**Sheet-blank handling robot for rental**

**Who and why**
- A rental firm lets robots to press shops for weeks at a time. Crews change often, crashes happen, and each idle day costs rent.
- It needs a robot arm on a pedestal, with a vacuum frame, to move flat sheet blanks between stacks and presses.

**Work**
- Payload: 20 kg at the tool face, frame included; blanks up to 10 kg.
- Blanks from 950 × 400 to 1,200 × 600 mm.
- Pick and place level blanks 300 to 900 mm above the floor, out to 1,500 mm from the robot's turning axis.
- Serve stations over 300° around it.
- Tilt blanks by 60°, outward or sideways, for slanted nests.
- Quarter turn with full load: 1 s at most.
- Repeatability at the tool: ±0.1 mm.

**Site**
- Fits four M16 floor anchors on a 356 mm square; foot within 460 × 460 mm.
- Robot, pedestal and frame: 400 kg at most, for the firm's lifting gear.
- 400 V three-phase; air at 5 bar; cabinet supplied separately.
- Oil mist, dust and sharp sheet edges; IP54.
- Tool face to ISO 9409-1-50-4-M6, as on the firm's other tools.

**Hard use**
- A full-speed run past the end of any axis may damage only parts that can be changed on site.
- Back at work within four hours of such a crash.
- Zero positions reset without measuring instruments.
- On power loss the arm holds its pose and the frame holds its blank.

**Business**
- 300 robots a year.
- Factory cost: €16,000 at most, without cabinet.
- Tooling: €70,000 at most for the whole robot.

**Design reasoning**

**What the press shop asks of the arm**

The cups hang 315 mm below the wrist centre when the frame is level. Stacks 300 to 900 mm high therefore put the wrist centre 615 to 1,215 mm above the floor. The middle is 915 mm, so I put the shoulder axis at 910 mm: a 420 mm pedestal plus 490 mm of robot.

A four-axis palletizer would be cheaper, but it keeps its load level and can't serve slanted nests. A gantry would need more floor than the anchors offer. A six-axis serial arm does the work from one foot.

**Setting the link lengths**

The shoulder lies 170 mm ahead of the turning axis. At 1,500 mm radius and either end of the height band, the wrist is √(1,330² + 305²) = 1,365 mm from it. An upper arm of 730 mm and a forearm of 835 mm, raised 100 mm, give 730 + 841 = 1,571 mm. The elbow stays bent at the edge of the work, where a straight arm would lose control of its radius.

**Torque, axis by axis**

At full stretch, 20 kg at the flange loads the shoulder with 20 × 9.81 × 1.716 = 337 N m. The links beyond it, estimated at 91 kg with their centre 0.72 m out, add about 640 N m.

- J1 accelerates an estimated 220 kg m². Reaching 200°/s in 0.4 s takes 220 × 3.49 / 0.4 = 1,920 N m. A 3 kW servo through 134.75:1 gives 1,029 N m rated and 2,940 peak.
- J2 holds about 980 N m and needs an estimated 2,300 to accelerate. A 3 kW servo through 145.61:1 gives 1,110 and 3,060.
- J3 holds about 360 N m and needs an estimated 770. A 1.5 kW servo through 141:1 gives 538 and 1,610.
- J4 and J5 hold 20 × 9.81 × 0.315 = 62 N m, plus about 4 for the wrist. With some 3.5 kg m² to accelerate they need about 125. Their 400 W servos give 71 and 210 N m at J4 (80:1), and 82 and 178 at J5 (96:1).
- J6 turns about 2 kg m² of frame and blank. Its 33 N m rated gives 16 rad/s².

J1 to J3 use cycloidal reducers with their own main bearings, so the castings need no second bearing. J4 to J6 use strain-wave units, which are light where mass costs most. J1's bearing works near its limit: an estimated 2,760 of its 2,940 N m of tilt.

**A clear hole through the turning axis**

Sheet edges would cut a cable pack hung outside the arm. J1's servo therefore stands 112 mm off the axis and drives a hollow reducer through 24 and 88 teeth of module 2. A fixed tube with a 44 mm bore takes the harness. Its connector modules are 38 mm over their corners, so a finished, tested harness goes through.

The two gears are 42CrMo4, tempered and then hobbed last on their ground seats. Carburised, ground teeth would carry more but cost another process. Their 0.08 mm of backlash is 0.08 / 88 / 36.75 × 1,886 = 0.05 mm at full reach.

At J2 and J3 the leads loop through conduits that turn in the arm's hub covers. In the forearm they lie in a spiral that winds with J4.

**Castings that the tooling money allows**

Eight cast shapes share €70,000, under €9,000 each. That buys sand patterns, not dies, and they suit 300 robots a year. The shapes follow: 1.5° of draft, 3 mm of stock on machined faces, and cores for the hollows.

Base, turret and upper arm are ductile iron, for stiffness and because they take the largest crash loads. The arm is a closed box, about 140 × 72 mm at its waist with 7 mm walls. J2's peak torque would stress it to roughly 40 MPa. Elbow housing, forearm, fork and cast covers are A356, because iron there would load J2 and J3 with more than twice the metal.

The pedestal is a 290 mm square tube with 8 mm walls between two S235 plates. The top plate is milled after welding, so the base sits flat.

**Overruns that spend cheap steel**

J2 at full speed carries about ½ × 163 × 3.32² = 900 J, and falling weight adds some 210 J. A polyurethane pad of the size that fits stores perhaps 30 J. Each J2 buffer therefore stands on a turned S355 can whose tube is 24 mm across with a 1.5 mm wall.

The tube yields at π × 22.5 × 1.5 × 355 = 37.6 kN. The drive's peak and the weight give at most (3,060 + 980) / 0.14 = 28.9 kN, so the can survives a slow push and folds only in a crash. J3 has smaller cans: 16.4 kN against (1,610 + 360) / 0.12 = 16.4. That leaves no margin, so their wall has to be made thicker. J1 has a mild steel post in a milled socket, which bends.

J4 must turn a full circle. A loose ring between a fixed stop and a pin in the collar closes its travel at ±185°.

**A slim wrist with its motors behind it**

A servo on the wrist body would swing with every tilt and need cables across J5. Both wrist servos lie in the fork instead. One belt drives J5. The other turns a shaft on J5's axis, and two mitre gears lead on to J6. The price is that the controller must turn J6's motor whenever J5 moves.

**Holding the blank**

Eight 55 mm cups, ribbed inside for oily sheet, cover 840 × 355 mm, inside the smallest blank. At 0.8 bar of suction and a 49 mm lip, each pulls 1,886 mm² × 0.08 MPa = 151 N, or 1,200 N in all, against 98 N of blank. The frame is slotted 6063 profile, sawn and drilled, with a shallow notch in each cross bar. A bent bar is replaced from stock length. The ejector has a check valve, and each cup's port a self-closing flow valve.

**Building and mending it**

The J1 reducer goes into the upturned turret, the base onto the reducer, and this group onto the pedestal. The J1 motor, shoulder drive, upper arm, bench-built elbow, forearm and bench-built wrist follow. The main harness goes in from the top of the turret, and the gripper comes last. A hatch in the elbow gives access to J4's belt.

One 8 mm pin sets every zero. It slides through one link into a slot in the next, or at J4 lies in a groove across the seam.

**Check against the brief**

- Payload: to be worked out again with J3's cable guard and the wrist stops called for below, as their weight eats into the thin margins of J1's bearing and J4's drive. Even without them it isn't shown: with the frame hanging plumb, J1's bearing passes by only 6% on estimated masses, which must be replaced by weighed ones. With it tilted outward at full stretch, J4's bearing may need slower moves; their speed has to be worked out, then tested. The 7 kg frame leaves 13 kg for the blank. Of the drives, J4 has the least margin in holding, 66 of 71 N m.
- Blank sizes: met; the cups cover 840 × 355 mm.
- Level work to 1,500 mm: met; about 1,710 mm at both ends of the height band.
- Stations over 300°: met, 334°.
- Tilt of 60°: met outward by J5 (±115°) and sideways by J4 (±180°). At an oily friction of 0.1 the cups hold (1,200 − 98 × cos 60°) × 0.1 = 115 N against the blank's 98 × sin 60° = 85 N, so until their grip is proved it is tilted slowly, with J1 at rest.
- Quarter turn: 90 / 200 + 0.4 = 0.85 s without a blank; to be tested. With a blank it is missed until the cups' grip is proved. At 1,500 mm a 10 kg blank pulls outward with 10 × 3.49² × 1.5 = 183 N and, as J1 speeds up or brakes, along its path with 10 × 3.49 / 0.4 × 1.5 = 131 N: together √(183² + 131²) = 225 N. Oil on the sheet lowers the cups' grip sideways. At an oily friction of 0.1 flat cups would hold only (1,200 − 98) × 0.1 = 110 N, so the cups are ribbed. For full speed they need a friction of 225 / 1,102 = 0.20, to be tested on oiled blanks. If they fall short, the frame needs more cups: at 0.1, (2,250 + 98) / 151 = 16. Until that is proved, the controller counts on 0.1: while J1 turns it keeps the blank level and J1 to 100°/s. J2 alone at full speed would pull with 10 × 3.32² × 1.365 = 150 N, so the controller also keeps the sideways pull of all axes and of the blank's weight together within the cups' grip. J1's pull is then √(46² + 65²) = 80 N, and the quarter turn takes 90 / 100 + 0.4 = 1.3 s.
- Repeatability: to be tested.
- Anchors and foot: met, 410 × 410 mm on the 356 mm square.
- Mass: met, estimated at 341 kg.
- 400 V: met, all six servos are 400 V types. 5 bar: the ejector's data sheet must show 0.8 bar of suction at that pressure.
- IP54: gaskets and seals are fitted; to be tested. The sponge strip under the base is EPDM, which swells in oil, and must change to NBR first.
- Tool face: met, four M6 on a 50 mm circle, with a 31.5 mm recess and a 6 mm dowel hole.
- Overrun: to be tested at J1 to J3, where reducers, lugs and socket need inspection afterwards. J2's 1,110 J would take 1,110 / 37.6 = 30 mm of the can's 42 mm tube if its force never fell. It does fall once the first fold forms, so the tube's length must be worked out again before the test, and so must that of J3's cans with their thicker wall. A J2 overrun may take J1's bearing briefly past its momentary rating. If it does, the cans must fold at a lower force, still above the drive's push, over a longer stroke. J4's stop isn't proved for full speed. Missed at J5 and J6, which have no stops and rely on the controller. J5 needs stops on the fork, and J6 a ring stop like J4's, which trim both axes' travel. At 600°/s J6 carries ½ × 2 × 10.5² = 110 J, more than a pad stores, so all three axes' stops must spend a full-speed run in a part that crushes and can be changed on site.
- Four-hour return: to be tested.
- Zeros without instruments: met.
- Power loss: all six motors have spring brakes and the ejector has a check valve; holding the pose and the blank is to be tested.
- Factory cost and tooling: not costed; both need suppliers' prices before release. Sand castings, tempered gears and stock profile serve both aims.

Three weak spots remain for cables. Leads lie open on top of the turret, the conduits' loops stand out beside the arm, and the gripper's coiled lead hangs beside the wrist. All can be caught by a blank. A sheet edge would cut the coil's two leads if they hung bare, so each wears a braided aramid sleeve. Steel guards must cover the turret's leads and both loops, where a cut bares 400 V; until then, protection from sharp sheet edges is missed there. The guards' shape and fixings have to be worked out: they must clear the arm even when its crush cans fold, and leave the servos' plugs within reach.

**Thrown blanks, cut leads and a wrist without stops**

The model that follows has no guards yet, no stops at J5 and J6, and no part that crushes at J4's. The guards and the proof of the cups' grip hold up its release, because people could be hurt, and so do the stops at J4 to J6, because crews will crash them.

design.py (build123d, millimetres) builds the pieces and their assembly, and ends with product, the parts list, where each made piece names the folder of its shop programs. Its other words: bodies: what moves as one, the first standing still; joins: how the copies of a body hold; joints: a tree, each at 0 in the pose drawn; stops: copies that meet at the end of a range; couples: gears, screws, belts and cables; followers: pushed along until they touch; cables: drawn only; order: each copy with the way it comes from, and how far; show: about six seconds of the product at work; stands: false if it is held, hung or bolted down; mounted: what a wall, door or bench holds; pushed: stays until it is moved on; yearly: how many are made in a year; spec: the ratings, loads, sizes and flows of such a product; drives: what moves each axis; tools: tool points with their payload. Part 1 of 5:

FILE: design.py
"""Six-axis 20 kg handling robot on a pedestal, with a vacuum frame for sheet blanks."""

import functools
import math
from typing import NamedTuple

from build123d import *


# ---------------------------------------------------------------- axes and pose
PEDESTAL_H = 420
J2_AHEAD, J2_HEIGHT = 170, 490
UPPER_ARM = 730
J4_OFFSET, FOREARM = 100, 835
WRIST_TO_FLANGE = 145
ARM_LEAN, FOREARM_DROP = 20, 21

DRAFT = 1.5  # degrees, on all sand castings
STOCK = 3  # cast onto each face that is machined
FIT, PRESS = 0.04, 0.02  # off the diameter of a pilot, and of a seat that is pressed into
DRIVE_FIT = 0.02  # off the pilots of servos and reducers, in H7 seats: an input gear runs true within 0.02
JOURNAL_FIT = 0.01  # on a ball bearing's seat: tight under the ring that turns against its load (k5), free at one that floats (H7, g6)
RUBBER_FIT, CABLE_GRIP = 0.6, 0.2  # on a rubber bush in its bore, and off its holes for the cables
GASKET_T, GASKET_GAP = 1.5, 1.2  # flat gaskets as cut, and as the screws squeeze them
# The controller brakes J1 to J3 to rest this many degrees short of their buffers, which hold the drives' peak torque and are renewed after a crash
OVERRUN = 2
BUFFER_T, BUFFER_BACK = 11, 3  # 8 of polyurethane, 60 Shore D, on a steel back
GAUGE_D, GAUGE_PLAY = 8, 1  # the pin that sets each axis's zero, and its play across the axis's travel
PITCH = {3: 0.5, 4: 0.7, 5: 0.8, 6: 1.0, 8: 1.25, 10: 1.5, 12: 1.75, 16: 2.0}
CLEARANCE = {3: 3.4, 4: 4.5, 5: 5.5, 6: 6.6, 8: 9, 10: 11, 12: 13.5, 16: 18}
HEAD = {3: 5.5, 4: 7, 5: 8.5, 6: 10, 8: 13, 10: 16, 12: 18, 16: 24}
COUNTERBORE = {3: 6.5, 4: 8, 5: 10, 6: 11, 8: 15, 10: 18, 12: 22, 16: 26}
DRILL_POINT = 140


# ---------------------------------------------------------------- frames, outlines and features
def polar(r, angle, about=(0, 0)):
    return about[0] + r * math.cos(math.radians(angle)), about[1] + r * math.sin(math.radians(angle))


def ring(count, pcd, start=0, about=(0, 0)):
    return [polar(pcd / 2, start + 360 * k / count, about) for k in range(count)]


def grid(dx, dy, about=(0, 0)):
    return [(about[0] + i * dx / 2, about[1] + j * dy / 2) for i, j in ((1, 1), (-1, 1), (-1, -1), (1, -1))]


def link_frame(origin, pitch):
    """X points ahead, raised by pitch; Z runs along the level joints, to the robot's far side."""
    ahead, up = polar(1, pitch)
    return Plane(origin, x_dir=(-ahead, 0, up), z_dir=(0, 1, 0))


def on(frame, origin=(0, 0, 0), z=(0, 0, 1), x=(1, 0, 0)):
    """A plane given in a frame's coordinates."""
    return Plane(frame.location * Plane(origin, x_dir=x, z_dir=z).location)


def spun(frame, angle):
    return on(frame, x=(*polar(1, angle), 0))


def seen(plane, frame):
    """A plane as the piece that stands in that frame sees it."""
    return Plane(frame.location.inverse() * plane.location)


def corners(points):
    """A polygon (x, y, radius) as the chain of circles that rounds it; a negative radius is a chamfer."""
    chain = []
    for before, here, after in zip(points[-1:] + points, points, points[1:] + points[:1]):
        p, r = Vector(*here[:2]), here[2] if len(here) > 2 else 0
        a, b = (p - Vector(*before[:2])).normalized(), (Vector(*after[:2]) - p).normalized()
        if r <= 0:
            chain += [(q.X, q.Y, 0) for q in ([p + a * r, p - b * r] if r else [p])]
        else:
            centre = p + (b - a).normalized() * (r / math.sqrt((1 + a.dot(b)) / 2))
            chain.append((centre.X, centre.Y, math.copysign(r, a.cross(b).Z)))
    return chain


def oblong(x0, x1, y0, y1, r):
    return corners([(x0, y0, r), (x1, y0, r), (x1, y1, r), (x0, y1, r)])


def hollow(a, b, r):
    """The inside radius r that leads from circle a to circle b of a chain."""
    span, ra, rb = math.dist(a[:2], b[:2]), a[2] + r, b[2] + r
    turn = math.atan2(b[1] - a[1], b[0] - a[0]) - math.acos((ra**2 + span**2 - rb**2) / (2 * ra * span))
    return (*polar(ra, math.degrees(turn), a), -r)


def bends(chain, inset=0):
    """Each circle's arc (start, middle, end, radius, sweep) where a taut band runs anticlockwise round the chain."""
    normals = []
    for a, b in zip(chain, chain[1:] + chain[:1]):
        lean = math.acos(max(-1, min(1, (a[2] - b[2]) / math.dist(a[:2], b[:2]))))
        normals.append(math.degrees(math.atan2(b[1] - a[1], b[0] - a[0]) - lean))
    arcs = []
    for circle, come, go in zip(chain, normals[-1:] + normals, normals):
        sweep, r = (go - come) % 360 if circle[2] >= 0 else -((come - go) % 360), circle[2] - inset
        if circle[2] == 0 and (sweep < 180) == (inset > 0):
            turn = (sweep + 180) % 360 - 180
            arcs.append((*[polar(r / math.cos(math.radians(turn / 2)), come + turn / 2, circle)] * 3, 0, turn))
        else:
            sweep -= 360 * (circle[2] == 0 and sweep > 180)
            arcs.append((*(polar(r, come + sweep * k / 2, circle) for k in range(3)), r, sweep))
    return arcs


def outline(chain, inset=0, z=0):
    """The closed wire round a chain of circles (x, y, r); r is negative in an inside corner."""
    if len(chain) == 1:
        return Wire.make_circle(chain[0][2] - inset, Plane((*chain[0][:2], z)))
    arcs, sides = bends(chain, inset), []
    for (start, middle, end, r, _), following in zip(arcs, arcs[1:] + arcs[:1]):
        straight = math.dist(end, following[0]) > 0.01
        if abs(r) > 1e-6:
            sides.append(Edge.make_three_point_arc((*start, z), (*middle, z), (*(end if straight else following[0]), z)))
        if straight:
            sides.append(Edge.make_line((*end, z), (*following[0], z)))
    return Wire(sides)


def slab(chain, z0, z1, inset=0, at=Plane.XY):
    return Solid.extrude(at * Face(outline(chain, inset, z0)), at.z_dir * (z1 - z0))


def rims_at(solid, *heights):
    """The edges that lie level at those heights."""
    return [e for e in solid.edges() if any(all(abs((e @ t).Z - z) < 1e-4 for t in (0, 0.5)) for z in heights)]


def lofted(levels, rims=(0, 0), at=Plane.XY):
    """A ruled solid through rising levels (chain, inset, z), with radii on its lower and upper rim."""
    solid = Solid.make_loft([outline(*level) for level in levels], ruled=True)
    for radius, level in zip(rims, (levels[0], levels[-1])):
        if radius:
            solid = solid.fillet(radius, rims_at(solid, level[2]))
    return solid.transform_shape(at.reverse_transform)


def lean(height):
    return abs(height) * math.tan(math.radians(DRAFT))


def drafted(chain, z0, z1, widest, rims=(0, 0), inset=0, at=Plane.XY):
    """A prism with the foundry's draft to both sides of the height where it is widest."""
    heights = [z0, widest, z1] if z0 < widest < z1 else [z0, z1]
    return lofted([(chain, inset + lean(z - widest), z) for z in heights], rims, at)


def turned(profile, at=Plane.XY):
    """The solid of revolution of a closed profile (r, z, radius or chamfer)."""
    return Solid.revolve(at * (Plane.XZ * Face(outline(corners(profile)))), 360, Axis(at.origin, at.z_dir))


def rod(d, z0, z1, spot=(0, 0), at=Plane.XY):
    return Solid.make_cylinder(d / 2, abs(z1 - z0), on(at, (*spot, min(z0, z1))))


def cut(*tools):
    add(list(tools), mode=Mode.SUBTRACT)


def blend(radius):
    """Rounds the inside corners that the last feature made."""
    fillet(edges(Select.NEW), radius)


def seat(d, mouth, floor, spot=(0, 0), at=Plane.XY, lead=0.8):
    """Bores a round seat from its mouth to its floor, with a lead-in."""
    way = math.copysign(lead, floor - mouth)
    cut(turned([(0, mouth), (d / 2 + lead, mouth), (d / 2, mouth + way), (d / 2, floor), (0, floor)], on(at, (*spot, 0))))


def drilled(d, depth, at):
    """A blind hole with its point, down from a plane."""
    return turned([(0, 0), (d / 2, 0), (d / 2, -depth), (0, -depth - d / 2 / math.tan(math.radians(DRILL_POINT / 2)))], at)


class Screws(NamedTuple):
    """A set of screws along a plane's Z. Their heads bear at `seat`; the thread takes hold at `face`."""

    at: Plane
    spots: list
    d: int
    length: float
    seat: float
    face: float
    kind: str = "ISO4762"
    through: float = 0  # the wall's thickness, where the tapped hole runs right through
    deep: float = 0  # the thread's depth, where only some of the holes run through

    def within(self, frame):
        return self._replace(at=seen(self.at, frame))

    def planes(self, z):
        return [on(self.at, (*spot, z), (0, 0, math.copysign(1, self.seat - self.face))) for spot in self.spots]

    @property
    def grip(self):
        return abs(self.seat - self.face)

    @property
    def tap_drill(self):
        return round(self.d - PITCH[self.d] + 0.01, 1)

    @property
    def tap_depth(self):
        return self.through or self.deep or math.ceil(self.length - self.grip + 1.5 * PITCH[self.d])

    @property
    def drill_depth(self):
        return self.through or math.ceil(self.tap_depth + 2 * PITCH[self.d])


class Dowels(NamedTuple):
    """Dowels along a plane's Z, half in each of the two pieces that meet at `face`."""

    at: Plane
    spots: list
    d: int
    length: float
    face: float
    pressed: int = -1  # the side on which they are tight
    sunk: float = 0  # how much more than half lies on that side
    play: float = PRESS  # on the hole's diameter, on the other side

    def within(self, frame):
        return self._replace(at=seen(self.at, frame))

    @property
    def depth(self):
        return self.length / 2 + self.sunk + 1.5

    def hole(self, way):
        return self.d + (-max(PRESS, 0.003 * self.d) if way == self.pressed else self.play)

    def planes(self, way):
        return [on(self.at, (*spot, self.face), (0, 0, -way)) for spot in self.spots]


def clear(screws, sink=0, bore=None):
    """Clearance holes, under counterbores that reach `sink` above the heads' seats."""
    seats = screws.planes(screws.seat)
    cut(*(rod(CLEARANCE[screws.d], 0, -screws.grip - 0.5, at=p) for p in seats))
    if sink:
        cut(*(rod(bore or COUNTERBORE[screws.d], 0, sink, at=p) for p in seats))


def tap(screws):
    mouths = screws.planes(screws.face)
    cut(*(rod(screws.d, 0, -screws.tap_depth, at=p) for p in mouths))
    if not screws.through:
        cut(*(drilled(screws.tap_drill, screws.drill_depth, p) for p in mouths))


def ream(dowels, way):
    """Dowel holes in the piece that lies on that side of the face."""
    cut(*(drilled(dowels.hole(way), dowels.depth, p) for p in dowels.planes(way)))


def slot(spot, d, travel, angle=0):
    return [(*polar(travel / 2, angle + a, spot), d / 2) for a in (0, 180)]


def radial(frame, spot, z, way=1):
    """A plane that looks that way along a frame's Z, with its X away from that axis."""
    return on(frame, (*spot, z), (0, 0, way), (*spot, 0))


def pin_slot(d, mouth, depth, play):
    """A blind slot that fits a pin across, and leaves it play along the mouth's X."""
    cut(slab(slot((0, 0), d + PRESS, play), -depth, 0, at=mouth))


def buffer_seat(frame, angle, r, z, way, back=BUFFER_T):
    """The seat of a buffer or crush can whose face lies along the radius at that angle, and looks that way round the joint."""
    return on(spun(frame, angle), (r, -way * back, z), z=(0, way, 0), x=(way, 0, 0))


def behind(angle, way, points):
    """The outline of a polygon (along such a face, behind it, corner radius), seen along the joint."""
    return corners([(*polar(back, angle - 90 * way, polar(r, angle)), corner) for r, back, corner in points][::-way])


def keyway(width, to, z0, z1):
    return slab(oblong(0, to, -width / 2, width / 2, 0), z0, z1)


def parallel_key(width, shaft, z0, z1, proud):
    """A round-ended key (DIN 6885 A) on the +X side of a shaft, standing `proud` of it."""
    ends = [(0, z0 + width / 2, width / 2), (0, z1 - width / 2, width / 2)]
    return slab(ends, shaft / 2 + proud - width, shaft / 2 + proud, at=Plane.YZ)


BASE = Plane.XY.offset(PEDESTAL_H)  # base and turret; its Z is J1
SHOULDER = link_frame((-J2_AHEAD, 0, PEDESTAL_H + J2_HEIGHT), 0)  # its Z is J2
ARM = link_frame(SHOULDER.origin, 90 - ARM_LEAN)
ARM_TIP = on(ARM, (UPPER_ARM, 0, 0))
ELBOW = link_frame(ARM_TIP.origin, -FOREARM_DROP)  # its Z is J3
ROLL = on(ELBOW, (0, J4_OFFSET, 0), z=(1, 0, 0), x=(0, 0, -1))  # its Z is J4
FORK = on(ELBOW, (FOREARM, J4_OFFSET, 0))  # its Z is J5
WRIST = link_frame(FORK.origin, -90)
TWIST = on(WRIST, z=(1, 0, 0), x=(0, 0, -1))  # its Z is J6
CROSS = on(WRIST, z=(0, 0, -1))  # J5, toward the near side
TOOL = Plane(TWIST.offset(WRIST_TO_FLANGE).origin)

# ---------------------------------------------------------------- bought drives
class Servo(NamedTuple):
    flange: int
    pilot: int
    pcd: int
    screw: int
    ear: int  # the flange's thickness
    body: int  # from the flange face to the brake
    brake: int  # to the encoder
    length: int
    encoder: int
    shaft: int
    shaft_length: int
    key: int
    end_screw: int
    sockets: tuple  # (r, z) of the power and the encoder socket


LARGE = Servo(130, 110, 145, 8, 14, 148, 178, 223, 94, 22, 55, 6, 6, ((84, -113), (57, -200)))
MEDIUM = Servo(100, 95, 115, 8, 12, 108, 136, 164, 76, 19, 45, 6, 6, ((60, -98), (48, -148)))
SMALL = Servo(60, 50, 70, 5, 8, 72, 98, 119, 54, 14, 29, 5, 4, ())
LEAD_BOX, LEAD_BOX_Z, PIGTAILS = oblong(20, 39, -8, 8, 2), (-70, -50), ((34.5, 4), (34.5, -4))  # a small servo's two flying leads leave it
FIN_GAP, TIE_BOLT, TIE_BOLT_HEAD = 68, (57, -41), (7, 5)  # the large servo's round body shows between its corner fins
PILOT_H, SHAFT_SHOULDER = 3, 7  # from a servo's flange face
CORD, GROOVE_W, GROOVE_H = 2.5, 3.4, 2  # O-rings and their face grooves
# The in-line connectors of the small servos and the gripper lie side by side, each along its X
LINK_W, LINK_H, LINK_PITCH, LINK_AXIS, LINK_END, LINK_MOUTH, LINK_NOSE = 10, 14, 11, 8, 17, -3, 10
LINK_TAB, LINK_TAB_T, LINK_SCREW, LINK_BARB = oblong(LINK_END - 3, 25, -4, 4, 2), 2, (21.5, 0), 0.5


class Reducer(NamedTuple):
    """Diameters, and heights along the joint's axis from the input side to the output side."""

    outside: float
    pilot: float
    nose: float
    output: float
    bore: float
    back: float
    mount: float  # the flange's face on the housing
    flange: float  # its other face
    front: float
    face: float  # the output's face


RV1 = Reducer(250, 200, 200, 176, 72, 246, 220, 198, 185, 174)
RV2 = Reducer(223, 184, 184, 166, 42, 13, 45, 65, 78, 87)
RV3 = Reducer(190, 152, 152, 135, 42, 6, 38, 60, 66, 73)
HD4 = Reducer(142, 90, 120, 110, 57, 218, 226, 250, 256, 274)
HD5 = Reducer(110, 90, 90, 80, 42, 48, 60, 70, 70, 30)
HD6 = Reducer(93, 73, 73, 63, 32, 74, 98, 114, 128, 133)


# ---------------------------------------------------------------- crush cans
class Can(NamedTuple):
    """A thin steel tube between a foot and a head. It stands the drive's peak torque, folds up in a full-speed overrun, and is then renewed."""

    d: float
    bore: float
    flange: float
    foot: float
    tube: float  # the length that folds
    head: float
    top: float  # from its axis to the flat that the upper arm passes
    sole: float  # and to the flat that lies on the notch's floor, which leaves the folds their room

    @property
    def neck(self):
        return self.foot + self.tube

    @property
    def length(self):
        return self.neck + self.head


# The walls set the crushing force: one can from each lot of bar is crushed on a press before the rest are turned
J2_CAN = Can(24, 21, 46, 6, 42, 5, 15, 17.5)
J3_CAN = Can(12.6, 10, 38, 4, 23, 6, 7.5, 10)
CAN_PLAY, CAN_FILLET = 0.3, 1  # under a can's sole, and at its flanges

# ---------------------------------------------------------------- pedestal
PLATE, PLATE_T = 410, 30
TOP_PLATE_T = PLATE_T - 2  # it is milled flat after welding
COLUMN_H = PEDESTAL_H - PLATE_T - TOP_PLATE_T
COLUMN, COLUMN_WALL, COLUMN_R = 290, 8, 16
ANCHORS, ANCHOR_D, ANCHOR_SINK = grid(356, 356), 18, 3
VENTS, VENT_D, UNFACED = grid(160, 160), 6.6, 180  # the middle, under the base's hollow, stays as rolled

# ---------------------------------------------------------------- base
FOOT, FOOT_R, FOOT_H, FOOT_RELIEF, FOOT_PAD = 396, 34, 28, 9, 76
BASE_H, BASE_WALL, BASE_CEILING, BASE_BORE = 177, 11, 155, 92
FLARE = [(0, 20), (184, 20), (135, 78, 170), (124, BASE_H + STOCK, 8), (0, BASE_H + STOCK)]
JACKING_HOLES = grid(204, 360)  # they level the foot, and clamp it on the mill
FOOT_DOWELS = [(-135, -168), (135, 168)]
FOOT_SLOT, FOOT_SLOT_PLAY = radial(BASE, FOOT_DOWELS[1], 0, -1), 2  # the first dowel centres the base; the second, in a slot, only clocks it
SKIRT_R = FLARE[1][0] - 2 * BASE_WALL
FOOT_SEAL = (10, 13)  # width and free height of the sponge strip round the base's open underside
LUG_T, LOCK_WASHER_T, EARTH_SEAT = 0.8, 1.2, 1  # an earth lug, its toothed washer, and the bare spot face under them
RIBS, RIB_PITCH, RIB_H, RIB_TOP = 11, 12, 2, 168  # on the far side
BOX_END, BOX_HALF, BOX_H, BOX_END_WALL = 248, 108, 155, 14
BOX_CEILING = 124  # the thick roof holds the stop post's socket
PANEL = on(BASE, (BOX_END, 0, 84), z=(1, 0, 0), x=(0, 1, 0))  # the rear face
PANEL_OUTLINE, PANEL_WINDOW = oblong(-99, 99, -63, 63, 10), oblong(-80, 80, -48, 48, 10)
PANEL_T = 5
PANEL_FRONT = GASKET_GAP + PANEL_T
CONNECTORS, CONNECTOR_CUTOUT = [(-55, 2), (-5, 2)], (36, 65)  # size 10B, for power and for signals
# The harness ends in contact modules, 38 over their corners, which pass J1's tube and click into the connectors from behind
MODULE_SIZE, MODULE_Z, MODULE_PITCH, MODULE_BARB, MODULE_CATCH = (34, 14.6), (-14, 21), 14.7, 0.55, 4
CLAMP_SPACER, CLAMP_PLATE_T, CLAMP_PLATE, CLAMP_HOLES = 70, 4, oblong(-32, 32, -42, 42, 8), [(0, -34), (0, 34)]
CLAMP = on(PANEL, (-30, -4, GASKET_GAP - CLAMP_SPACER), z=(0, 0, -1))  # the harness is held here, behind the connectors
RIVET_HOLES, RIVET_HOLE = grid(46, 39, (165, 78)), (2.5, 6)  # for the rating plate
DRAIN_D, DRAIN_R, DRAIN_ANGLE, DRAIN_Z, DRAIN_FACE, DRAIN_RING = 8, 71, 100, 165, 126.5, 10  # J1's grease leaves under the reducer
DRAIN = spun(BASE, DRAIN_ANGLE)
AIR_INLET, AIR_INLET_D = (62, -38), 14
BOARD = on(PANEL, (47.5, 8, GASKET_GAP - 10), z=(0, 0, -1))
BOARD_SIZE, BOARD_CORNER, BOARD_T, BOARD_HOLES = (58, 72), 2, 1.6, grid(50, 64)
HOLDERS, BOARD_SOCKET = (-12.5, 5.5), (21, -20)
HOLDER_PEGS = [(x + 6 * way, 23.2 * way) for x in HOLDERS for way in (1, -1)]
POST_X, POST_Z, POST_SHOULDER, POST_TOP, POST_CAP = (154, 236), 159, 235, 248, 6
POST_PAD = oblong(POST_X[0] - 4, POST_X[1] + 4, -27, 27, 6)
POST_ROOT, POST_ROOT_END, POST_HALF, POST_EDGE, POST_PLAY, POST_LEAD = 132, 226, 12, 4.5, 0.05, 0.8
POST_HEEL = POST_Z + 1

# ---------------------------------------------------------------- turret
DRUM = [(0, RV1.mount - 3 * STOCK), (125, RV1.mount - 3 * STOCK), (125, 250, 3), (150, 252, 3), (150, 270, 4), (135, 272, 5), (135, 330, 8), (0, 342)]
RIM_HOLES = [polar(143, a) for a in (0, 30, 60, 90, 120, 150, 225)]  # they clamp the turret on the mill
CHAMBER = [(0, 180), (97, 180), (97, 258, 5), (120, 262, 6), (120, 319, 6), (29, 319, 3), (29, 420), (0, 420)]
# Both gears are of tempered 42CrMo4 and finish-hobbed last, on their ground seats, so no quench moves their teeth;
GEAR_MODULE, PINION_TEETH, GEAR_TEETH, BACKLASH = 2, 24, 88, 0.04
J1_MOTOR_BEARING = -60  # degrees round J1
J1_MOTOR_SPOT = polar(GEAR_MODULE * (PINION_TEETH + GEAR_TEETH) / 2, J1_MOTOR_BEARING)
PAD_HALF, PAD_Z = 67, (338, 373)
BULGE_R, BULGE_Z, BULGE_WALL = 44, 277, 10
J1_MOTOR = on(BASE, (*J1_MOTOR_SPOT, PAD_Z[1]), z=(0, 0, -1))
GEAR_FRAME = spun(BASE, J1_MOTOR_BEARING)
PINION_FRAME = spun(J1_MOTOR, 180 - J1_MOTOR_BEARING + 180 / PINION_TEETH)
GEAR_Z, GEAR_PILOT, GEAR_BORE = (296, 314), 62, 53
GEAR_BEARING, GEAR_BEARING_Z = (60, 78, 10), 320  # 6812
GEAR_BEARING_SEAT, GEAR_BEARING_FLOAT = GEAR_BEARING[1] + 0.02, 1  # G7: the outer ring slides in, and floats short of the seat's floor
TUBE_D, TUBE_BORE, TUBE_FLANGE, TUBE_FLANGE_T, TUBE_SKIRT, TUBE_FOOT, TUBE_TOP = 50, 44, 78, 4, 52, 140, 340
TUBE_SEAL, TUBE_RING = (TUBE_D, 65, 7), 54
TURRET_CLAMP_Z, TURRET_CLAMP_D = (TUBE_TOP + 1, TUBE_TOP + 13), 62
CLAMP_BOSS = [(0, 330), (39, 330), (38, TURRET_CLAMP_Z[1], 3), (0, TURRET_CLAMP_Z[1] + 2)]
PINION_Z, PINION_FACE, PINION_HUB, PINION_WASHER = (SHAFT_SHOULDER, 79), 22, 40, (38, 3)
DISC_R, DISC_FRONT, DISC_BACK, DISC_BOSS_R, DISC_BOSS_Z, DISC_FLOOR = 135, -4, 40, 100, -22, 0
SHAFT_HOLE, DATUM_BORE = 60, 66  # as cast, and bored together with one of the joint's seats, so that the other is cut true to it
J2_MOTOR = on(SHOULDER, (0, 0, DISC_BOSS_Z), x=(0, -1, 0))
WEB = [(0, 0, DISC_R), (-108, -160, 14), (-40, -122, 60)]
CHEEK_RIB = corners([(128, -44, 6), (112, -46, 6), (88, -84, 150), (12, -152, 60), (-70, -166, 6), (-70, -184, 6), (16, -171, 90), (104, -96, 150)])
CHEEK_RIB_H, CHEEK_RIB_SLOPE, CHEEK_RIB_EDGE = 72, 20, 4
EYE, EYE_AT, EYE_BACK = corners([(22, 125, 2), (0, 184, 10), (-22, 125, 2)]), (0, 141), 14
J2_RANGE, J2_BOSS_ANGLE, J2_STOP_R, J2_LUG_TOP, J2_HEEL = (-65, 140), 11, 140, 84, BUFFER_T + J2_CAN.length
J2_STOPS = ((90 - J2_RANGE[1] - J2_BOSS_ANGLE - OVERRUN, 1), (90 - J2_RANGE[0] + J2_BOSS_ANGLE + OVERRUN, -1))  # each buffer's face, and the way it looks
J2_LUG = [(128, -5, 3), (164, -5, 3), (157, J2_HEEL, 3), (144, 89, 6), (111, 100, 6), (98, 82, 6)]  # the rear lug and the front one's heel
LUG_HOLES = [polar(149, J2_STOPS[1][0] + angle) for angle in (30, 35)]  # for clamp screws on the mill
J2_BUFFER = (J2_CAN.flange, 2 * J2_CAN.top, 34)  # a buffer's length, width and screw pitch
J2_BUFFERS = [buffer_seat(SHOULDER, angle, J2_STOP_R, J2_LUG_TOP - J2_CAN.top, way) for angle, way in J2_STOPS]
# Each buffer stands on a crush can, which lies in a notch of the lug with its foot against the heel
J2_CANS = [at.offset(-J2_CAN.length) for at in J2_BUFFERS]
J2_NOTCH = [(90, -20, 10), (180, -20, 10), (180, J2_HEEL, 10), (90, J2_HEEL, 10)]
J2_NOTCH_FLOOR, J2_NOTCH_ROOT = J2_LUG_TOP - J2_CAN.top - J2_CAN.sole - CAN_PLAY, 2
J1_LUG, J1_LUG_HALF = corners([(-200, 212, 4), (-130, 212, 4), (-130, 232, 3), (-115, 232, 3), (-115, 256, 3), (-190, 256, 4), (-190, 244, 3), (-200, 244, 3)]), 12
J1_LUG_CAST_HALF = 20  # the buffers' seats are sunk into the lug, whose thick root and back make it stronger than the post
J1_RANGE = 167
J1_BUFFER, J1_BUFFER_AT = (45, 26, 17), (-165.5, 230)
UPRIGHT = on(BASE, z=(0, -1, 0))  # X to the rear, Y up, Z to the near side
J1_BUFFERS = [on(UPRIGHT, (*J1_BUFFER_AT, way * J1_LUG_HALF), z=(0, 0, way)) for way in (1, -1)]
GREASE_BOSS_D, GREASE_BOSS_FACE, GREASE_SPOTS = 20, 162, [(-68, 272), (68, 272)]
VENT_BOSS_FACE, VENT_SPOT = 145, (J1_MOTOR_SPOT[0], 316)
BRACKET_T, HARNESS_HOLE = 4, 48  # the harness's bracket
BRACKET_EYE = (-172, -92)
BRACKET = corners([(-96, -140, 8), (-96, -66, 8), (-114, -66, 4), (-128, -79, 8), (-164, -61, 8), (-171, -22, 4), (-184, -22, 6), (-218, -120, 10), (-218, -140, 6)])

# ---------------------------------------------------------------- upper arm
ARM_FACE, ARM_PARTING, ARM_BACK, ARM_WALL = 88, 102, 160, 7
ARM_CHAMFER, ARM_BACK_R = 13, 34
HUB_R, TIP_R, WAIST, WAIST_AT, WAIST_R, NECK, NECK_R = 108, 96, 71, 450, 2500, 68, 70
NECK_AT = UPPER_ARM - math.sqrt((TIP_R + NECK_R) ** 2 - (NECK + NECK_R) ** 2)
ARM_OUTLINE = [(0, 0, HUB_R), (WAIST_AT, -WAIST - WAIST_R, -WAIST_R), (NECK_AT, -NECK - NECK_R, -NECK_R),
    (UPPER_ARM, 0, TIP_R), (NECK_AT, NECK + NECK_R, -NECK_R), (WAIST_AT, WAIST + WAIST_R, -WAIST_R)]
HUB_SEATS = ((0, RV2, 91, 107), (UPPER_ARM, RV3, 94, 93))  # place, reducer, the pad's radius, the floor inside
HUB_RECESS = (52, 6)
GATE_FLAT = 1.2 - HUB_R  # where the casting's gate is milled off
HUB_WINDOW, HUB_COVER, HUB_RIM, COVER_T = 146, 176, 164, 3
HUB_COVER_Z, HUB_HOLE = HUB_RIM + GASKET_GAP, 56
ARM_BOSS_R, ARM_BOSS_AT, ARM_BOSS_Z = (124, 161), (140, 0), 55
HUB_FLOOR_END = 190  # the lower hub's thick floor runs on under the boss, from wall to wall
BLOCK_R, BLOCK_ANGLES, BLOCK_Z = (101, 139), (142, 197), (68, 83)  # the angles over its two buffers
J3_BUFFER = (BLOCK_R[1] - BLOCK_R[0], BLOCK_Z[1] - BLOCK_Z[0], 22)
J3_BUFFERS = [buffer_seat(ARM_TIP, angle, sum(BLOCK_R) / 2, sum(BLOCK_Z) / 2, way) for angle, way in zip(BLOCK_ANGLES, (-1, 1))]
BLOCK_PAD_R, BLOCK_PAD_T, BLOCK_PAD_Y = 160, 17, 42  # the pad's lower edge follows the block's arc
BLOCK_PAD_X = (UPPER_ARM - 90, UPPER_ARM - math.sqrt((BLOCK_PAD_R - 10) ** 2 - BLOCK_PAD_Y**2))
BLOCK_PAD = [*((x, BLOCK_PAD_Y, 10) for x in BLOCK_PAD_X), (UPPER_ARM, 0, BLOCK_PAD_R), *((x, -BLOCK_PAD_Y, 10) for x in BLOCK_PAD_X[::-1])]

# ---------------------------------------------------------------- elbow
BARREL_R, LOBE_AT, LOBE_R, NOSE_ANGLE = 101, 73, 36, 30
LOBES = [NOSE_ANGLE + 45 + 90 * k for k in range(4)]
ELBOW_HALF, BARREL_BACK, ELBOW_WALL = 78, 66, 8
ELBOW_REAR, ELBOW_FRONT, ELBOW_CHIN, ELBOW_EAVE, ELBOW_TOP, ELBOW_RIDGE = -15, 182, 8, 195, 237, 40
J3_MOTOR_Z, J3_WELL, J3_WELL_WALL, J3_WALL_Z = -20, 166, 14, 3
J3_MOTOR = spun(ELBOW.offset(J3_MOTOR_Z), NOSE_ANGLE)
J3_FOLD, J3_OPEN = 75, 125
J3_STOPS = ((BLOCK_ANGLES[1] - 270 + J3_FOLD + OVERRUN, -1), (BLOCK_ANGLES[0] + 90 - J3_OPEN - OVERRUN, 1))  # each crush can's face, and the way it looks
# The buffers meet two crush cans, which lie in notches of the far wall. The wall is thickened under them, and has a pad behind each foot
J3_CAN_Z, J3_CAN_SPOTS = 74, [(-13, 0), (13, 0)]
J3_CANS = [buffer_seat(ELBOW, angle, sum(BLOCK_R) / 2, J3_CAN_Z, way, J3_CAN.length) for angle, way in J3_STOPS]
J3_NOTCH, J3_NOTCH_FLOOR = [(80, -6, 4.1), (143.5, -6, 4.1), (143.5, J3_CAN.length, 4.1), (80, J3_CAN.length, 4.1)], J3_CAN_Z - J3_CAN.sole - CAN_PLAY
J3_PAD, J3_PAD_TOP = [(104, 28, 3), (138, 28, 3), (138, 47, 3), (104, 47, 3)], J3_CAN_Z + J3_CAN.top
J3_BEDS = (oblong(70, 190, 0, 50, 6), oblong(-20, 20, 85, 152, 6))
# A ledge at the rear carries the head of that can; its foot runs on under the rear cover
J3_LUG_TOP, J3_LUG_FOOT, J3_LUG_Z = 142, 113, (60, J3_NOTCH_FLOOR + STOCK)
J3_LUG = corners([(*polar(99, J3_STOPS[1][0]), 1), (-10, 100, 1), (-10, J3_LUG_TOP, 1), (*polar(BLOCK_R[1] + 2, J3_STOPS[1][0]), 2)])
NOSE_R, NOSE_ROOM = 78, 112
ROOF_BOSSES, ROOF_BOSS_W, ROOF_BOSS_TOP, ROOF_BOSS_BLEND = (43, 114), 18, 249, 6
ROOF = on(ELBOW, (0, ROOF_BOSS_TOP, 0), z=(0, 1, 0))
REAR = on(ELBOW, (ELBOW_REAR, 0, 0), z=(-1, 0, 0), x=(0, 0, 1))
REAR_STEP = (J3_LUG_Z[0] - 3, J3_LUG_TOP + 3)  # the cover's far corner makes room for the lug
REAR_OUTLINE = corners([(-75, 118, 6), (REAR_STEP[0], 118, 6), (*REAR_STEP, 5), (75, REAR_STEP[1], 6), (75, 194, 10), (38, 234, 10), (-38, 234, 10), (-75, 194, 10)])
REAR_WINDOW = corners([(-61, 131, 8), (48, 131, 8), (48, 153, 8), (61, 162, 8), (61, 189, 8), (32, 221, 8), (-32, 221, 8), (-61, 189, 8)])
REAR_FACE = corners([(-100, 116), (REAR_STEP[0] + 2, 116, 10.1), (REAR_STEP[0] + 2, REAR_STEP[1] - 2, 3), (100, REAR_STEP[1] - 2), (100, 255), (-100, 255)])
REAR_T, REAR_NOTCH, REAR_NOTCH_H = 8, 12, 5
REAR_SPOTS = [((-68, 125), 180), ((-68, 190), 180), ((-34, 227), 90), ((42, 125), 270), ((68, 190), 0), ((34, 227), 90)]  # screws, and their notches' bearings
ELBOW_LINKS = [on(REAR, (0, 137.5 + k * LINK_PITCH, GASKET_GAP), z=(0, 0, -1)) for k in range(8)]  # the harness parts here, inside the cover
# A hatch in the far wall, for fitting J4's belt and measuring its tension
HATCH, HATCH_WINDOW, HATCH_FACE = oblong(99, 174, 50, 188, 8), oblong(112, 161, 63, 175, 11), ELBOW_HALF + 1
HATCH_SPOTS = [(x, y) for x in (105.5, 167.5) for y in (56.5, 119, 181.5)]
HARNESS_ENTRY, ENTRY_SEAT, J3_LEAD_HOLE, J3_LEAD_D = (70, 122), ELBOW_HALF - ELBOW_WALL, polar(122, NOSE_ANGLE), 30
CAP_SEAT, CAP_SHOULDER, CAP_TOP, CAP_WALL, CAP_CHAMFER, CAP_EDGE = -81, -162, -195, 5, 31, 3
CAP_FACE = CAP_SEAT - GASKET_GAP
CAP_NOSE, FLUTE_AT, FLUTE_D, FLUTE_FLOOR = (*polar(120, NOSE_ANGLE), 38), 89, 15, -122
NOSE_SCREW, NOSE_BOSS, NOSE_BOSS_H, NOSE_SPOT_FACE = polar(146, NOSE_ANGLE), 14, 20, 14  # the cap's fourth screw comes from inside
CHIN_LUG, CHIN_LUG_Z = corners([(140, -12, 3), (143, -34, 3), (152, -32, 3), (166, 4, 3)]), (50, 64)

# Toothed belts, HTD 5M
BELT_PITCH, BELT_W, BELT_T, PITCH_LINE = 5, 10, 1.15, 0.57
MOTOR_TEETH, WRIST_TEETH, ROLL_TEETH = 25, 30, 40
BELT_LENGTH = {4: 325, 5: 360, 6: 490}
PULLEY_GROOVE, PULLEY_GROOVE_H, PULLEY_TIP_R, PULLEY_RIM, PULLEY_WASHER = 3.2, 2.1, 0.5, 2, (45, 2)
BELT_LANE = (18, 30)  # from a small servo's flange face


def pitch_r(teeth):
    return teeth * BELT_PITCH / (2 * math.pi)


def belt_span(joint, teeth):
    free = BELT_LENGTH[joint] - math.pi * (pitch_r(teeth) + pitch_r(MOTOR_TEETH))
    return (free + math.sqrt(free**2 - 8 * (pitch_r(teeth) - pitch_r(MOTOR_TEETH)) ** 2)) / 4


J4_MOTOR_Z, J4_INPUT_END, J4_HOLLOW, J4_PILOT_H = 135, 196, 36, 3
J4_MOUNT = on(ROLL, (0, belt_span(4, ROLL_TEETH), J4_MOTOR_Z))
J4_MOTOR = spun(J4_MOUNT, -90)
MOUNT_OUTLINE = corners([(-46, -31, 4), (46, -31, 4), (46, 20, 4), (30, 33, 4), (-30, 33, 4), (-46, 20, 4)])
MOUNT_T, MOUNT_H, MOUNT_LEG, MOUNT_LEGS, MOUNT_SEAT = 8, 30, (16, 20), [(-37, 0), (37, 0)], 32
# A bracket on the mount holds the forearm's leads on J4's axis, at the guard tube's mouth, and keeps their slack off the belt
LEAD_EYE, LEAD_HOLE, LEAD_BRACKET_T, LEAD_BRACKET_SPOTS = (0, -belt_span(4, ROLL_TEETH)), 30, 3, [(-39, -24), (39, -24)]
LEAD_EAR = [(38, -48, 8), (43, -22, 3), (35, -22, 3), (30, -30, -2)]
LEAD_BRACKET = [(*LEAD_EYE, 22), *LEAD_EAR, *((-x, y, r) for x, y, r in LEAD_EAR[::-1])]

# ---------------------------------------------------------------- forearm
COLLAR_R, COLLAR_Z, COLLAR_POCKET, COLLAR_WEB = 80, (228, 298), 146, (272, 284)
FOREARM_END, FOREARM_PILOTS, SPIGOT_H = 582, (112, 80), 4
FOREARM_SPIGOTS = (FOREARM_PILOTS[0] - 0.1, FOREARM_PILOTS[1] - FIT)  # e8 in the collar, f7 in the fork
FOREARM_SHAPE = [(80, 308, 12), (53, 330, 40), (49, 380, 300), (41, 556, 12), (56, 568, 8)]  # (r, along J4, radius)
FOREARM_ROOM = [(50, 312, 20), (43, 380, 200), (35, 556, 100)]
FOREARM_SLOTS = ((18, 58.5, 34), (15, 42.5, -22))  # width, floor and run of the screw pockets at both ends, which no counterbore reaches
SLOT_R = 2.5
GUARD_D, GUARD_BORE, GUARD_FLANGE, GUARD_T, GUARD_END = 33, 29, 56, 3, 140
FOREARM_CLAMP_D, FOREARM_CLAMP_Z = 74, (556, 568)
# J4's drag stop: a pin in the collar has free travel in a ring's notch, and the ring's dog meets a stop on the reducer's case
J4_RANGE, J4_PCD, STOP_PIN_D, STOP_PIN_R = 180, 132, 8, 65
J4_STOP, DOG_HALF = J4_RANGE + 5, 6  # degrees; the stop closes beyond the controller's range
ROLL_STOP_R, ROLL_STOP_HALF, ROLL_STOP_GAP, ROLL_STOP_Z = (60.5, 71.5), 27, 20, (HD4.flange, HD4.flange + 6, HD4.flange + 12)
RING_BORE, RING_HUB, RING_Z = HD4.output + 0.05, 118, (HD4.front + 0.2, ROLL_STOP_Z[2] + 1, COLLAR_WEB[0] - 0.2)
STOP_PIN_ANGLE = math.degrees(math.asin(STOP_PIN_D / 2 / STOP_PIN_R))
RING_TRAVEL = J4_STOP - 180 + ROLL_STOP_HALF + DOG_HALF

# ---------------------------------------------------------------- wrist
FORK_R, FORK_REAR, FORK_REAR_R, FORK_HALF, FORK_GAP = 72, -166, 66, 60, 50
FORK_OUTLINE = [(0, 0, FORK_R), (FORK_REAR, 0, FORK_REAR_R)]
FORK_NECK_R, FORK_NECK_BORE, FORK_END = 56, 66, FOREARM_END - FOREARM
CROTCH = [(-112, 88, 6), (-106, 62, 20), (-72, 26, 12), (-72, -26, 12), (-106, -62, 20), (-112, -88, 6)]
FORK_LUG, FORK_BOSS = corners([(60, -30, 3), (88, -12, 4), (88, 10, 4), (60, 30, 3)]), (-155, 22, 80)
OUTLET, OUTLET_D, OUTLET_Z, OUTLET_LEADS = (-241, 0), 14, (38, 54), [(0, 3.5, 4), (0, -2.5, 6)]
COVER_TOP, COVER_BEVEL, COVER_EDGE, COVER_WALL, COVER_BOSS = 100, 12, 8, 4, 11
COVER_CAST_RIM, COVER_RIM = FORK_HALF - 1, FORK_HALF + GASKET_GAP
WRIST_SIDES = (FORK, on(FORK, z=(0, 0, -1)))  # the far side carries the J5 belt, the near one the J6 belt
WRIST_SPANS = (belt_span(5, WRIST_TEETH), belt_span(6, WRIST_TEETH))
WRIST_PLATES = [on(side, (-span, 0, FORK_HALF)) for side, span in zip(WRIST_SIDES, WRIST_SPANS)]
J5_MOTOR, J6_MOTOR = spun(WRIST_PLATES[0], -90), spun(WRIST_PLATES[1], 90)
# The two motors are plugged in on a tray under the far cover; their leads come up through a notch on each side of it
TRAY = corners([(-202, -42, 4), (-192, -42, 4), (-192, -8, 4), (-145, -8, 3), (-145, 26, 3), (-192, 26, 4), (-192, 42, 4), (-202, 42, 4)])
TRAY_T, TRAY_SPOTS, LEAD_NOTCH = 4, [(-197, -37), (-197, 37)], oblong(-189, -144, -48, 48, 4)
WRIST_LINKS = [on(FORK, (-151 - k * LINK_PITCH, 0, FORK_HALF + TRAY_T), x=(0, 1, 0)) for k in range(4)]
MOTOR_PLATE = corners([(30, -30, 3), (30, 30, 3), (22, 44, 5), (-22, 44, 5), (-30, 30, 3), (-30, -30, 3), (-22, -44, 5), (22, -44, 5)])
MOTOR_PLATE_T, PLATE_SLOTS, TENSION_TRAVEL = 6, grid(32, 76), 3
BODY_R, BODY_HALF, BODY_EDGE, BODY_CHAMBER = 54, 47.5, 8, 18
BODY_OUTLINE = [(0, 0, BODY_R), (HD6.mount, -BODY_R, 0), (HD6.mount, BODY_R, 0)]
SUPPORT_BEARING, SUPPORT_Z, SUPPORT_SHOULDER = (65, 85, 10), FORK_GAP + 2, 80  # a 6813, pressed in after the J5 output screws
SUPPORT_SEAT = SUPPORT_BEARING[1] - 0.03  # N7: within a C3 bearing's play, and tight until the aluminium is 35 K warmer
CARTRIDGE_Z, CARTRIDGE_PILOT, CARTRIDGE_HEAD = (30, BODY_HALF, SUPPORT_Z + SUPPORT_BEARING[2] + 0.5, 68), 40, 70
CARTRIDGE_GROOVE = (CARTRIDGE_PILOT - 2 * GROOVE_H, 36, 39)  # root, and both ends
BEVEL_BEARING, BEVEL_BEARINGS_Z, CIRCLIP = (12, 28, 8), (32, 55), (29.4, 1.2, 1.3)  # 6001; DIN 472 groove, ring and groove width
MITRE_MODULE, MITRE_TEETH, MITRE_Z, MITRE_FACE, MITRE_HUB = 1.5, 20, (11, 30), 6, 22
MITRE_SHIM = 0.5  # chosen on the bench, to set the mesh
STUB_D, STUB_KEY, STUB_KEY_PROUD = 10, 3, 1.2
PULLEY_Z = (FORK_HALF + BELT_LANE[0] - PULLEY_RIM, FORK_HALF + BELT_LANE[1])
STUB_KEY_LENGTH, STUB_ROOT = 12, PULLEY_Z[0] - 0.5  # the pulley or wave generator is clamped on its spacer, and stays off the shaft's step
STUB_KEYS = [(z, z + STUB_KEY_LENGTH) for z in (16, PULLEY_Z[0] + 0.3)]
BEVEL_FRAMES = (CROSS, spun(TWIST, 180 / MITRE_TEETH))
GENERATOR_RECESS = 16  # for the washer and screw that hold J6's wave generator against its spacer
FLANGE_D, FLANGE_RECESS, FLANGE_RECESS_H, FLANGE_PCD = 63, 31.5, 6, 50  # ISO 9409-1-50-4-M6
FLANGE_PILOT, FLANGE_PILOT_H = 38, 3

# ---------------------------------------------------------------- gripper
ADAPTER, ADAPTER_T, ADAPTER_SPIGOT = oblong(-50, 50, -65, 65, 6), 12, 4
ADAPTER_SPIGOT_D = FLANGE_RECESS - 0.08  # d9: it leaves room for the dowel to find its H7 hole
PROFILE, SLOT, LIP, SLOT_WIDTH, SLOT_DEPTH, PROFILE_BORE, PROFILE_VOID = 45, 10, 3.5, 20, 13, 8, 9  # 45 series, slot 10
PROFILE_CORNER, SLOT_SINK, SLOT_SEAT = 1.5, 14, SLOT_DEPTH + 2.5  # a screw's head bears on a seat in the profile's core
SPINE_LENGTH, BAR_LENGTH, BAR_NOTCH, NOTCH_W = 830, 370, 1, PROFILE + 0.1
BAR_PLACES = (-(SPINE_LENGTH - PROFILE) / 2, -153, 153, (SPINE_LENGTH - PROFILE) / 2)
SPINE = on(TOOL, (0, 0, -ADAPTER_T - PROFILE / 2))

BARS = [on(SPINE, (0, y, BAR_NOTCH - PROFILE)) for y in BAR_PLACES]
CUP_PITCH, CUP_D, CUP_H, CUP_BOSS = 300, 55, 13, 9
STEM_D, STEM_THREAD, STEM_BORE, STEM_DROP, STEM_STUB, FITTING_H = 14, 10, 5, 47, 8, 19
STEM_HOLE, STEM_WASHER, FITTING_PORT = STEM_THREAD + 0.2, (20, 10.5, 2), 14
STEM_SEAL, STEM_SOCKET = (8.5, STEM_BORE, 3), STEM_STUB + 2.5  # each end of a stem squeezes a rubber ring by 17 % on the floor of its thread
STEMS = [on(bar, (side * CUP_PITCH / 2, 0, -PROFILE / 2), x=(-side, 0, 0)) for bar in BARS for side in (-1, 1)]
EJECTOR_AT = 215
EJECTOR = on(SPINE, (0, EJECTOR_AT, PROFILE / 2))
EJECTOR_SIZE, EJECTOR_EARS = (36, 70, 34), [(0, -43), (0, 43)]

# ---------------------------------------------------------------- zeros
# An axis is mastered where the gauge pin slides through one link into the next: J3 folded by J3_ZERO, the others at home.
J1_ZERO_Z, J3_ZERO, J3_ZERO_AT, J5_ZERO_AT, J6_ZERO_AT = 241, 65, (150, -8), (80, 0), (42, 38)
J4_ZERO_R, J4_ZERO_Z = 79, (HD4.mount - 12, COLLAR_Z[0] + 12)
ZERO_HOLES = {  # mouth and depth
    "Stop post": [(on(BASE, (POST_X[0], 0, J1_ZERO_Z), z=(-1, 0, 0), x=(0, 1, 0)), POST_X[1] - POST_X[0] - 3)],
    "Turret": [(on(SHOULDER, (*EYE_AT, EYE_BACK)), 22)],
    "Elbow housing": [(on(ELBOW, (*polar(*J3_ZERO_AT), CHIN_LUG_Z[1])), 17)],
    "Fork": [(on(FORK, (*J5_ZERO_AT, FORK_HALF)), 13)],
    "Adapter plate": [(on(TOOL, (*J6_ZERO_AT, 0)), ADAPTER_T + 3)],
}
ZERO_SLOTS = {  # mouth, depth and play; the turret's runs up its rim from the reducer's face, and takes the pin from the side
    "Turret": [(radial(BASE, (DRUM[1][0], 0), RV1.mount, -1), J1_ZERO_Z + GAUGE_D / 2 + GAUGE_PLAY - RV1.mount, 12)],
    "Upper arm": [(radial(ARM, (EYE_AT[1], 0), ARM_BOSS_Z, -1), 12, GAUGE_PLAY),
        (radial(ARM_TIP, polar(J3_ZERO_AT[0], J3_ZERO_AT[1] + 270 - J3_ZERO), BLOCK_Z[1], -1), 8, GAUGE_PLAY)],
    "Wrist body": [(radial(WRIST, J5_ZERO_AT, BODY_HALF), 7, GAUGE_PLAY), (radial(TOOL, J6_ZERO_AT, WRIST_TO_FLANGE - HD6.mount, -1), 12, GAUGE_PLAY)],
}

# ---------------------------------------------------------------- harness
# Each lead (x, y, d) keeps its place in the bundle's section, up to the link that it serves
RIM_LEADS_R, CORE_LEADS_R, EARTH_D = 15.5, 7.2, 3.5
TURRET_LEADS = [(*polar(RIM_LEADS_R, angle), d) for angle, d in ((-60, 8), (-98, 5), (150, 8), (190, 5))]
ARM_LEADS = [(0, 0, EARTH_D)]
ELBOW_LEADS = [(*polar(RIM_LEADS_R, angle), d) for angle, d in ((105, 7), (68, 5), (25, 6), (-15, 5))]
WRIST_LEADS = [(*polar(CORE_LEADS_R, angle), d) for angle, d in ((0, 6), (60, 5), (180, 6), (240, 5), (120, 4), (300, 6))]
PAST_J3 = ELBOW_LEADS + WRIST_LEADS
PAST_J2 = ARM_LEADS + PAST_J3
PAST_J1 = TURRET_LEADS + PAST_J2
COIL_R, COIL_PITCH, COIL_TURNS, COIL_Z = 20, 13, 7, 126  # the gripper's twin lead is coiled: it gives 0.6 m as J5 and J6 turn
# The loops at J2 and J3 lie in conduits that turn in the hub covers. The leads run loose through them to a cleat in the middle of the arm
CONDUIT_D, CONDUIT_BORE, CONDUIT_TAIL, CONDUIT_COLLAR, GROMMET_LIP = 48, 44, 14, (53, 2), 2
LOOP_Z, CONDUIT_END = 170, HUB_COVER_Z - GROMMET_LIP - 0.5
CLEAT_SIZE = (30, 68, 42)
CLEAT = on(ARM, (320, 0, ARM_BACK - ARM_WALL - CLEAT_SIZE[2] / 2))
SPIRAL_R, SPIRAL_PITCH, SPIRAL_TURNS = 28, 42, 4.25  # the forearm's six leads are set in one spiral, which winds and unwinds with J4


# ---------------------------------------------------------------- screws and dowels
def servo_screws(servo, at, length, through=0):
    return Screws(at, ring(4, servo.pcd, 45), servo.screw, length, -servo.ear, 0, through=through)


def case_screws(reducer, at, count, pcd, d, length, through=0):
    return Screws(at, ring(count, pcd, 180 / count), d, length, reducer.flange, reducer.mount, through=through)


def plugs(at, spots, face, wall):
    return Screws(at, spots, 8, 8, face + 1e-3, face, "ISO4026", wall)


def earth_screw(at, spot, face, way, through=0):
    return Screws(at, [spot], 4, 6, face + way * (LOCK_WASHER_T + LUG_T), face, through=through)


def buffer_screws(size, seats, through=0):
    return [Screws(at, [(-size[2] / 2, 0), (size[2] / 2, 0)], 4, 8, BUFFER_BACK, 0, "ISO7380", through) for at in seats]


J5_OUTPUT_HOLES = Screws(WRIST, ring(8, 68, 22.5), 6, 20, HD5.face - 12, HD5.face)  # two of them lie over J6's bore, and stay empty
J4_CASE_HOLES = case_screws(HD4, ROLL, 12, J4_PCD, 5, 35)
COVER_SPOTS = [polar(FORK_R - 7, a) for a in (-90, 0, 90)] + [polar(FORK_REAR_R - 7, a, (FORK_REAR, 0)) for a in (90, 180, 270)]
PULLEY_END = BELT_LANE[1] + PULLEY_WASHER[1]
NUT_FACE = -PROFILE / 2 + LIP
# Cap screws are class 12.9, button heads 10.9. Threads engage one diameter or more in steel and iron, 1.3 or more in aluminium.
# All go in with thread locker, which also seals the grease plugs and every tapped hole that runs through; joins leaves it out
SCREWS = {
    "Foot bolt": [Screws(BASE, grid(320, 320), 16, 35, 13, 0, through=TOP_PLATE_T)],
    "Panel screw": [Screws(PANEL, [(x, y) for x in (-90, 90) for y in (-52, 0, 52)], 5, 12, PANEL_FRONT, 0)],
    "Connector screw": [Screws(PANEL, grid(32, 83, spot), 4, 10, GASKET_GAP, PANEL_FRONT, "ISO7380") for spot in CONNECTORS],
    "Earth screw": [earth_screw(PANEL, (36, -38), GASKET_GAP, -1, PANEL_T), earth_screw(BASE, polar(94, 20), BASE_CEILING + EARTH_SEAT, -1),
        earth_screw(ARM, (-32, 0), HUB_SEATS[0][3] - EARTH_SEAT, 1)],
    "Clamp screw": [Screws(CLAMP, CLAMP_HOLES, 5, 10, CLAMP_PLATE_T, 0)],
    "Board screw": [Screws(BOARD, BOARD_HOLES, 3, 6, BOARD_T, 0)],
    "Post screw": [Screws(BASE, [(sum(POST_X) / 2, 0)], 8, 80, POST_ROOT + 72, POST_ROOT, through=POST_ROOT - BOX_CEILING)],
    "J1 carrier screw": [Screws(BASE, ring(9, 142), 12, 35, BASE_CEILING + 2, RV1.face)],
    "J1 case screw": [case_screws(RV1, BASE, 14, 230, 10, 35)],
    "Tube screw": [Screws(BASE, ring(4, 68), 4, 10, RV1.face - TUBE_FLANGE_T, RV1.face)],
    "Gear screw": [Screws(GEAR_FRAME, ring(6, 82), 6, 25, GEAR_Z[1], GEAR_Z[0], "ISO7380")],
    "Pinion screw": [Screws(J1_MOTOR, [(0, 0)], 6, 35, PINION_Z[1] + PINION_WASHER[1], LARGE.shaft_length, "ISO7380")],
    "J1 motor screw": [servo_screws(LARGE, J1_MOTOR, 25)],
    "Buffer screw": [*buffer_screws(J1_BUFFER, J1_BUFFERS, J1_LUG_HALF), *buffer_screws(J2_BUFFER, J2_BUFFERS, J2_CAN.head), *buffer_screws(J3_BUFFER, J3_BUFFERS)],
    "J2 can screw": [Screws(at, [(0, 0)], 6, 16, J2_CAN.foot, 0) for at in J2_CANS],
    "J3 can screw": [Screws(at, J3_CAN_SPOTS, 4, 10, J3_CAN.foot, 0, "ISO7380") for at in J3_CANS],
    "J1 grease plug": [plugs(UPRIGHT, GREASE_SPOTS, GREASE_BOSS_FACE, 0), plugs(UPRIGHT, [VENT_SPOT], VENT_BOSS_FACE, 0)],
    "Drain plug": [plugs(on(DRAIN, z=(1, 0, 0), x=(0, 1, 0)), [(0, DRAIN_Z)], DRAIN_FACE, 0)],
    "J2 grease plug": [plugs(on(SHOULDER, z=(0, 0, -1)), [(0, -84)], -DISC_BOSS_Z, 0)],
    "Hub grease plug": [plugs(ARM, [(x, 0)], floor, floor - reducer.face - HUB_RECESS[1]) for x, reducer, _, floor in HUB_SEATS],
    "J2 motor screw": [servo_screws(LARGE, J2_MOTOR, 25)],
    "J2 case screw": [case_screws(RV2, SHOULDER, 16, 206, 8, 30)],
    "J2 input screw": [Screws(SHOULDER, [(0, 0)], 6, 40, 65, DISC_BOSS_Z + LARGE.shaft_length)],
    "Bracket screw": [Screws(SHOULDER, [(-108, -76), (-108, -128)], 6, 12, RV2.mount + BRACKET_T, RV2.mount)],
    "J2 carrier screw": [Screws(ARM, ring(18, 120, 10), 10, 30, HUB_SEATS[0][3] - 2, RV2.face)],
    "J3 carrier screw": [Screws(ARM_TIP, ring(12, 100, 15), 10, 30, HUB_SEATS[1][3] - 2, RV3.face)],
    "Hub cover screw": [Screws(hub, ring(6, 161, 30), 5, 10, HUB_COVER_Z + COVER_T, HUB_RIM, "ISO7380") for hub in (ARM, ARM_TIP)],
    "Cleat screw": [Screws(CLEAT, [(0, -27), (0, 27)], 5, 20, CLEAT_SIZE[2] / 2 + ARM_WALL, CLEAT_SIZE[2] / 2, "ISO7380")],
    "Block screw": [Screws(ARM_TIP, [polar(123, a) for a in (162, 176)], 8, 20, BLOCK_Z[0] + 8.5, BLOCK_Z[1], through=BLOCK_PAD_T)],
    "J3 case screw": [case_screws(RV3, ELBOW, 16, 175, 8, 35)],
    "J3 motor screw": [servo_screws(MEDIUM, J3_MOTOR, 25)],
    "J3 input screw": [Screws(ELBOW, [(0, 0)], 6, 40, 57, J3_MOTOR_Z + MEDIUM.shaft_length)],
    "J3 grease plug": [plugs(on(J3_MOTOR, z=(0, 0, -1)), [(-62, 0)], 0, J3_WALL_Z - J3_MOTOR_Z)],
    "Cap screw": [Screws(ELBOW, [polar(FLUTE_AT, NOSE_ANGLE + a) for a in (90, 180, 270)], 6, 50, FLUTE_FLOOR + 2, CAP_SEAT)],
    "Cap nose screw": [Screws(ELBOW, [NOSE_SCREW], 6, 20, ELBOW_WALL - ELBOW_HALF - 1, CAP_FACE)],
    "Rear cover screw": [Screws(REAR, [spot for spot, _ in REAR_SPOTS], 5, 12, GASKET_GAP + REAR_T - REAR_NOTCH_H, 0)],
    "Hatch screw": [Screws(ELBOW, HATCH_SPOTS, 4, 10, HATCH_FACE + GASKET_GAP + COVER_T, HATCH_FACE, "ISO7380", deep=ELBOW_WALL + 4)],
    "Link screw": [*(Screws(at, [LINK_SCREW], 3, 6, LINK_TAB_T, 0, "ISO7380") for at in ELBOW_LINKS),
        *(Screws(at, [LINK_SCREW], 3, 6, LINK_TAB_T, 0, "ISO7380", TRAY_T) for at in WRIST_LINKS)],
    "Tray screw": [Screws(FORK, TRAY_SPOTS, 4, 10, FORK_HALF + TRAY_T, FORK_HALF, deep=FORK_HALF - FORK_GAP + 2)],
    "J4 case screw": [J4_CASE_HOLES._replace(spots=J4_CASE_HOLES.spots[1:-1])],
    "Roll stop screw": [J4_CASE_HOLES._replace(spots=[J4_CASE_HOLES.spots[k] for k in (0, -1)], length=40, seat=ROLL_STOP_Z[1])],
    "J4 pulley screw": [Screws(ROLL, ring(4, 46), 4, 50, J4_MOTOR_Z + BELT_LANE[0], J4_INPUT_END)],
    "J4 motor screw": [servo_screws(SMALL, J4_MOTOR, 16, through=MOUNT_T)],
    "Mount screw": [Screws(J4_MOUNT, MOUNT_LEGS, 6, 40, 0, MOUNT_H)],
    "Lead bracket screw": [Screws(J4_MOUNT, LEAD_BRACKET_SPOTS, 4, 10, -LEAD_BRACKET_T, 0, through=MOUNT_T)],
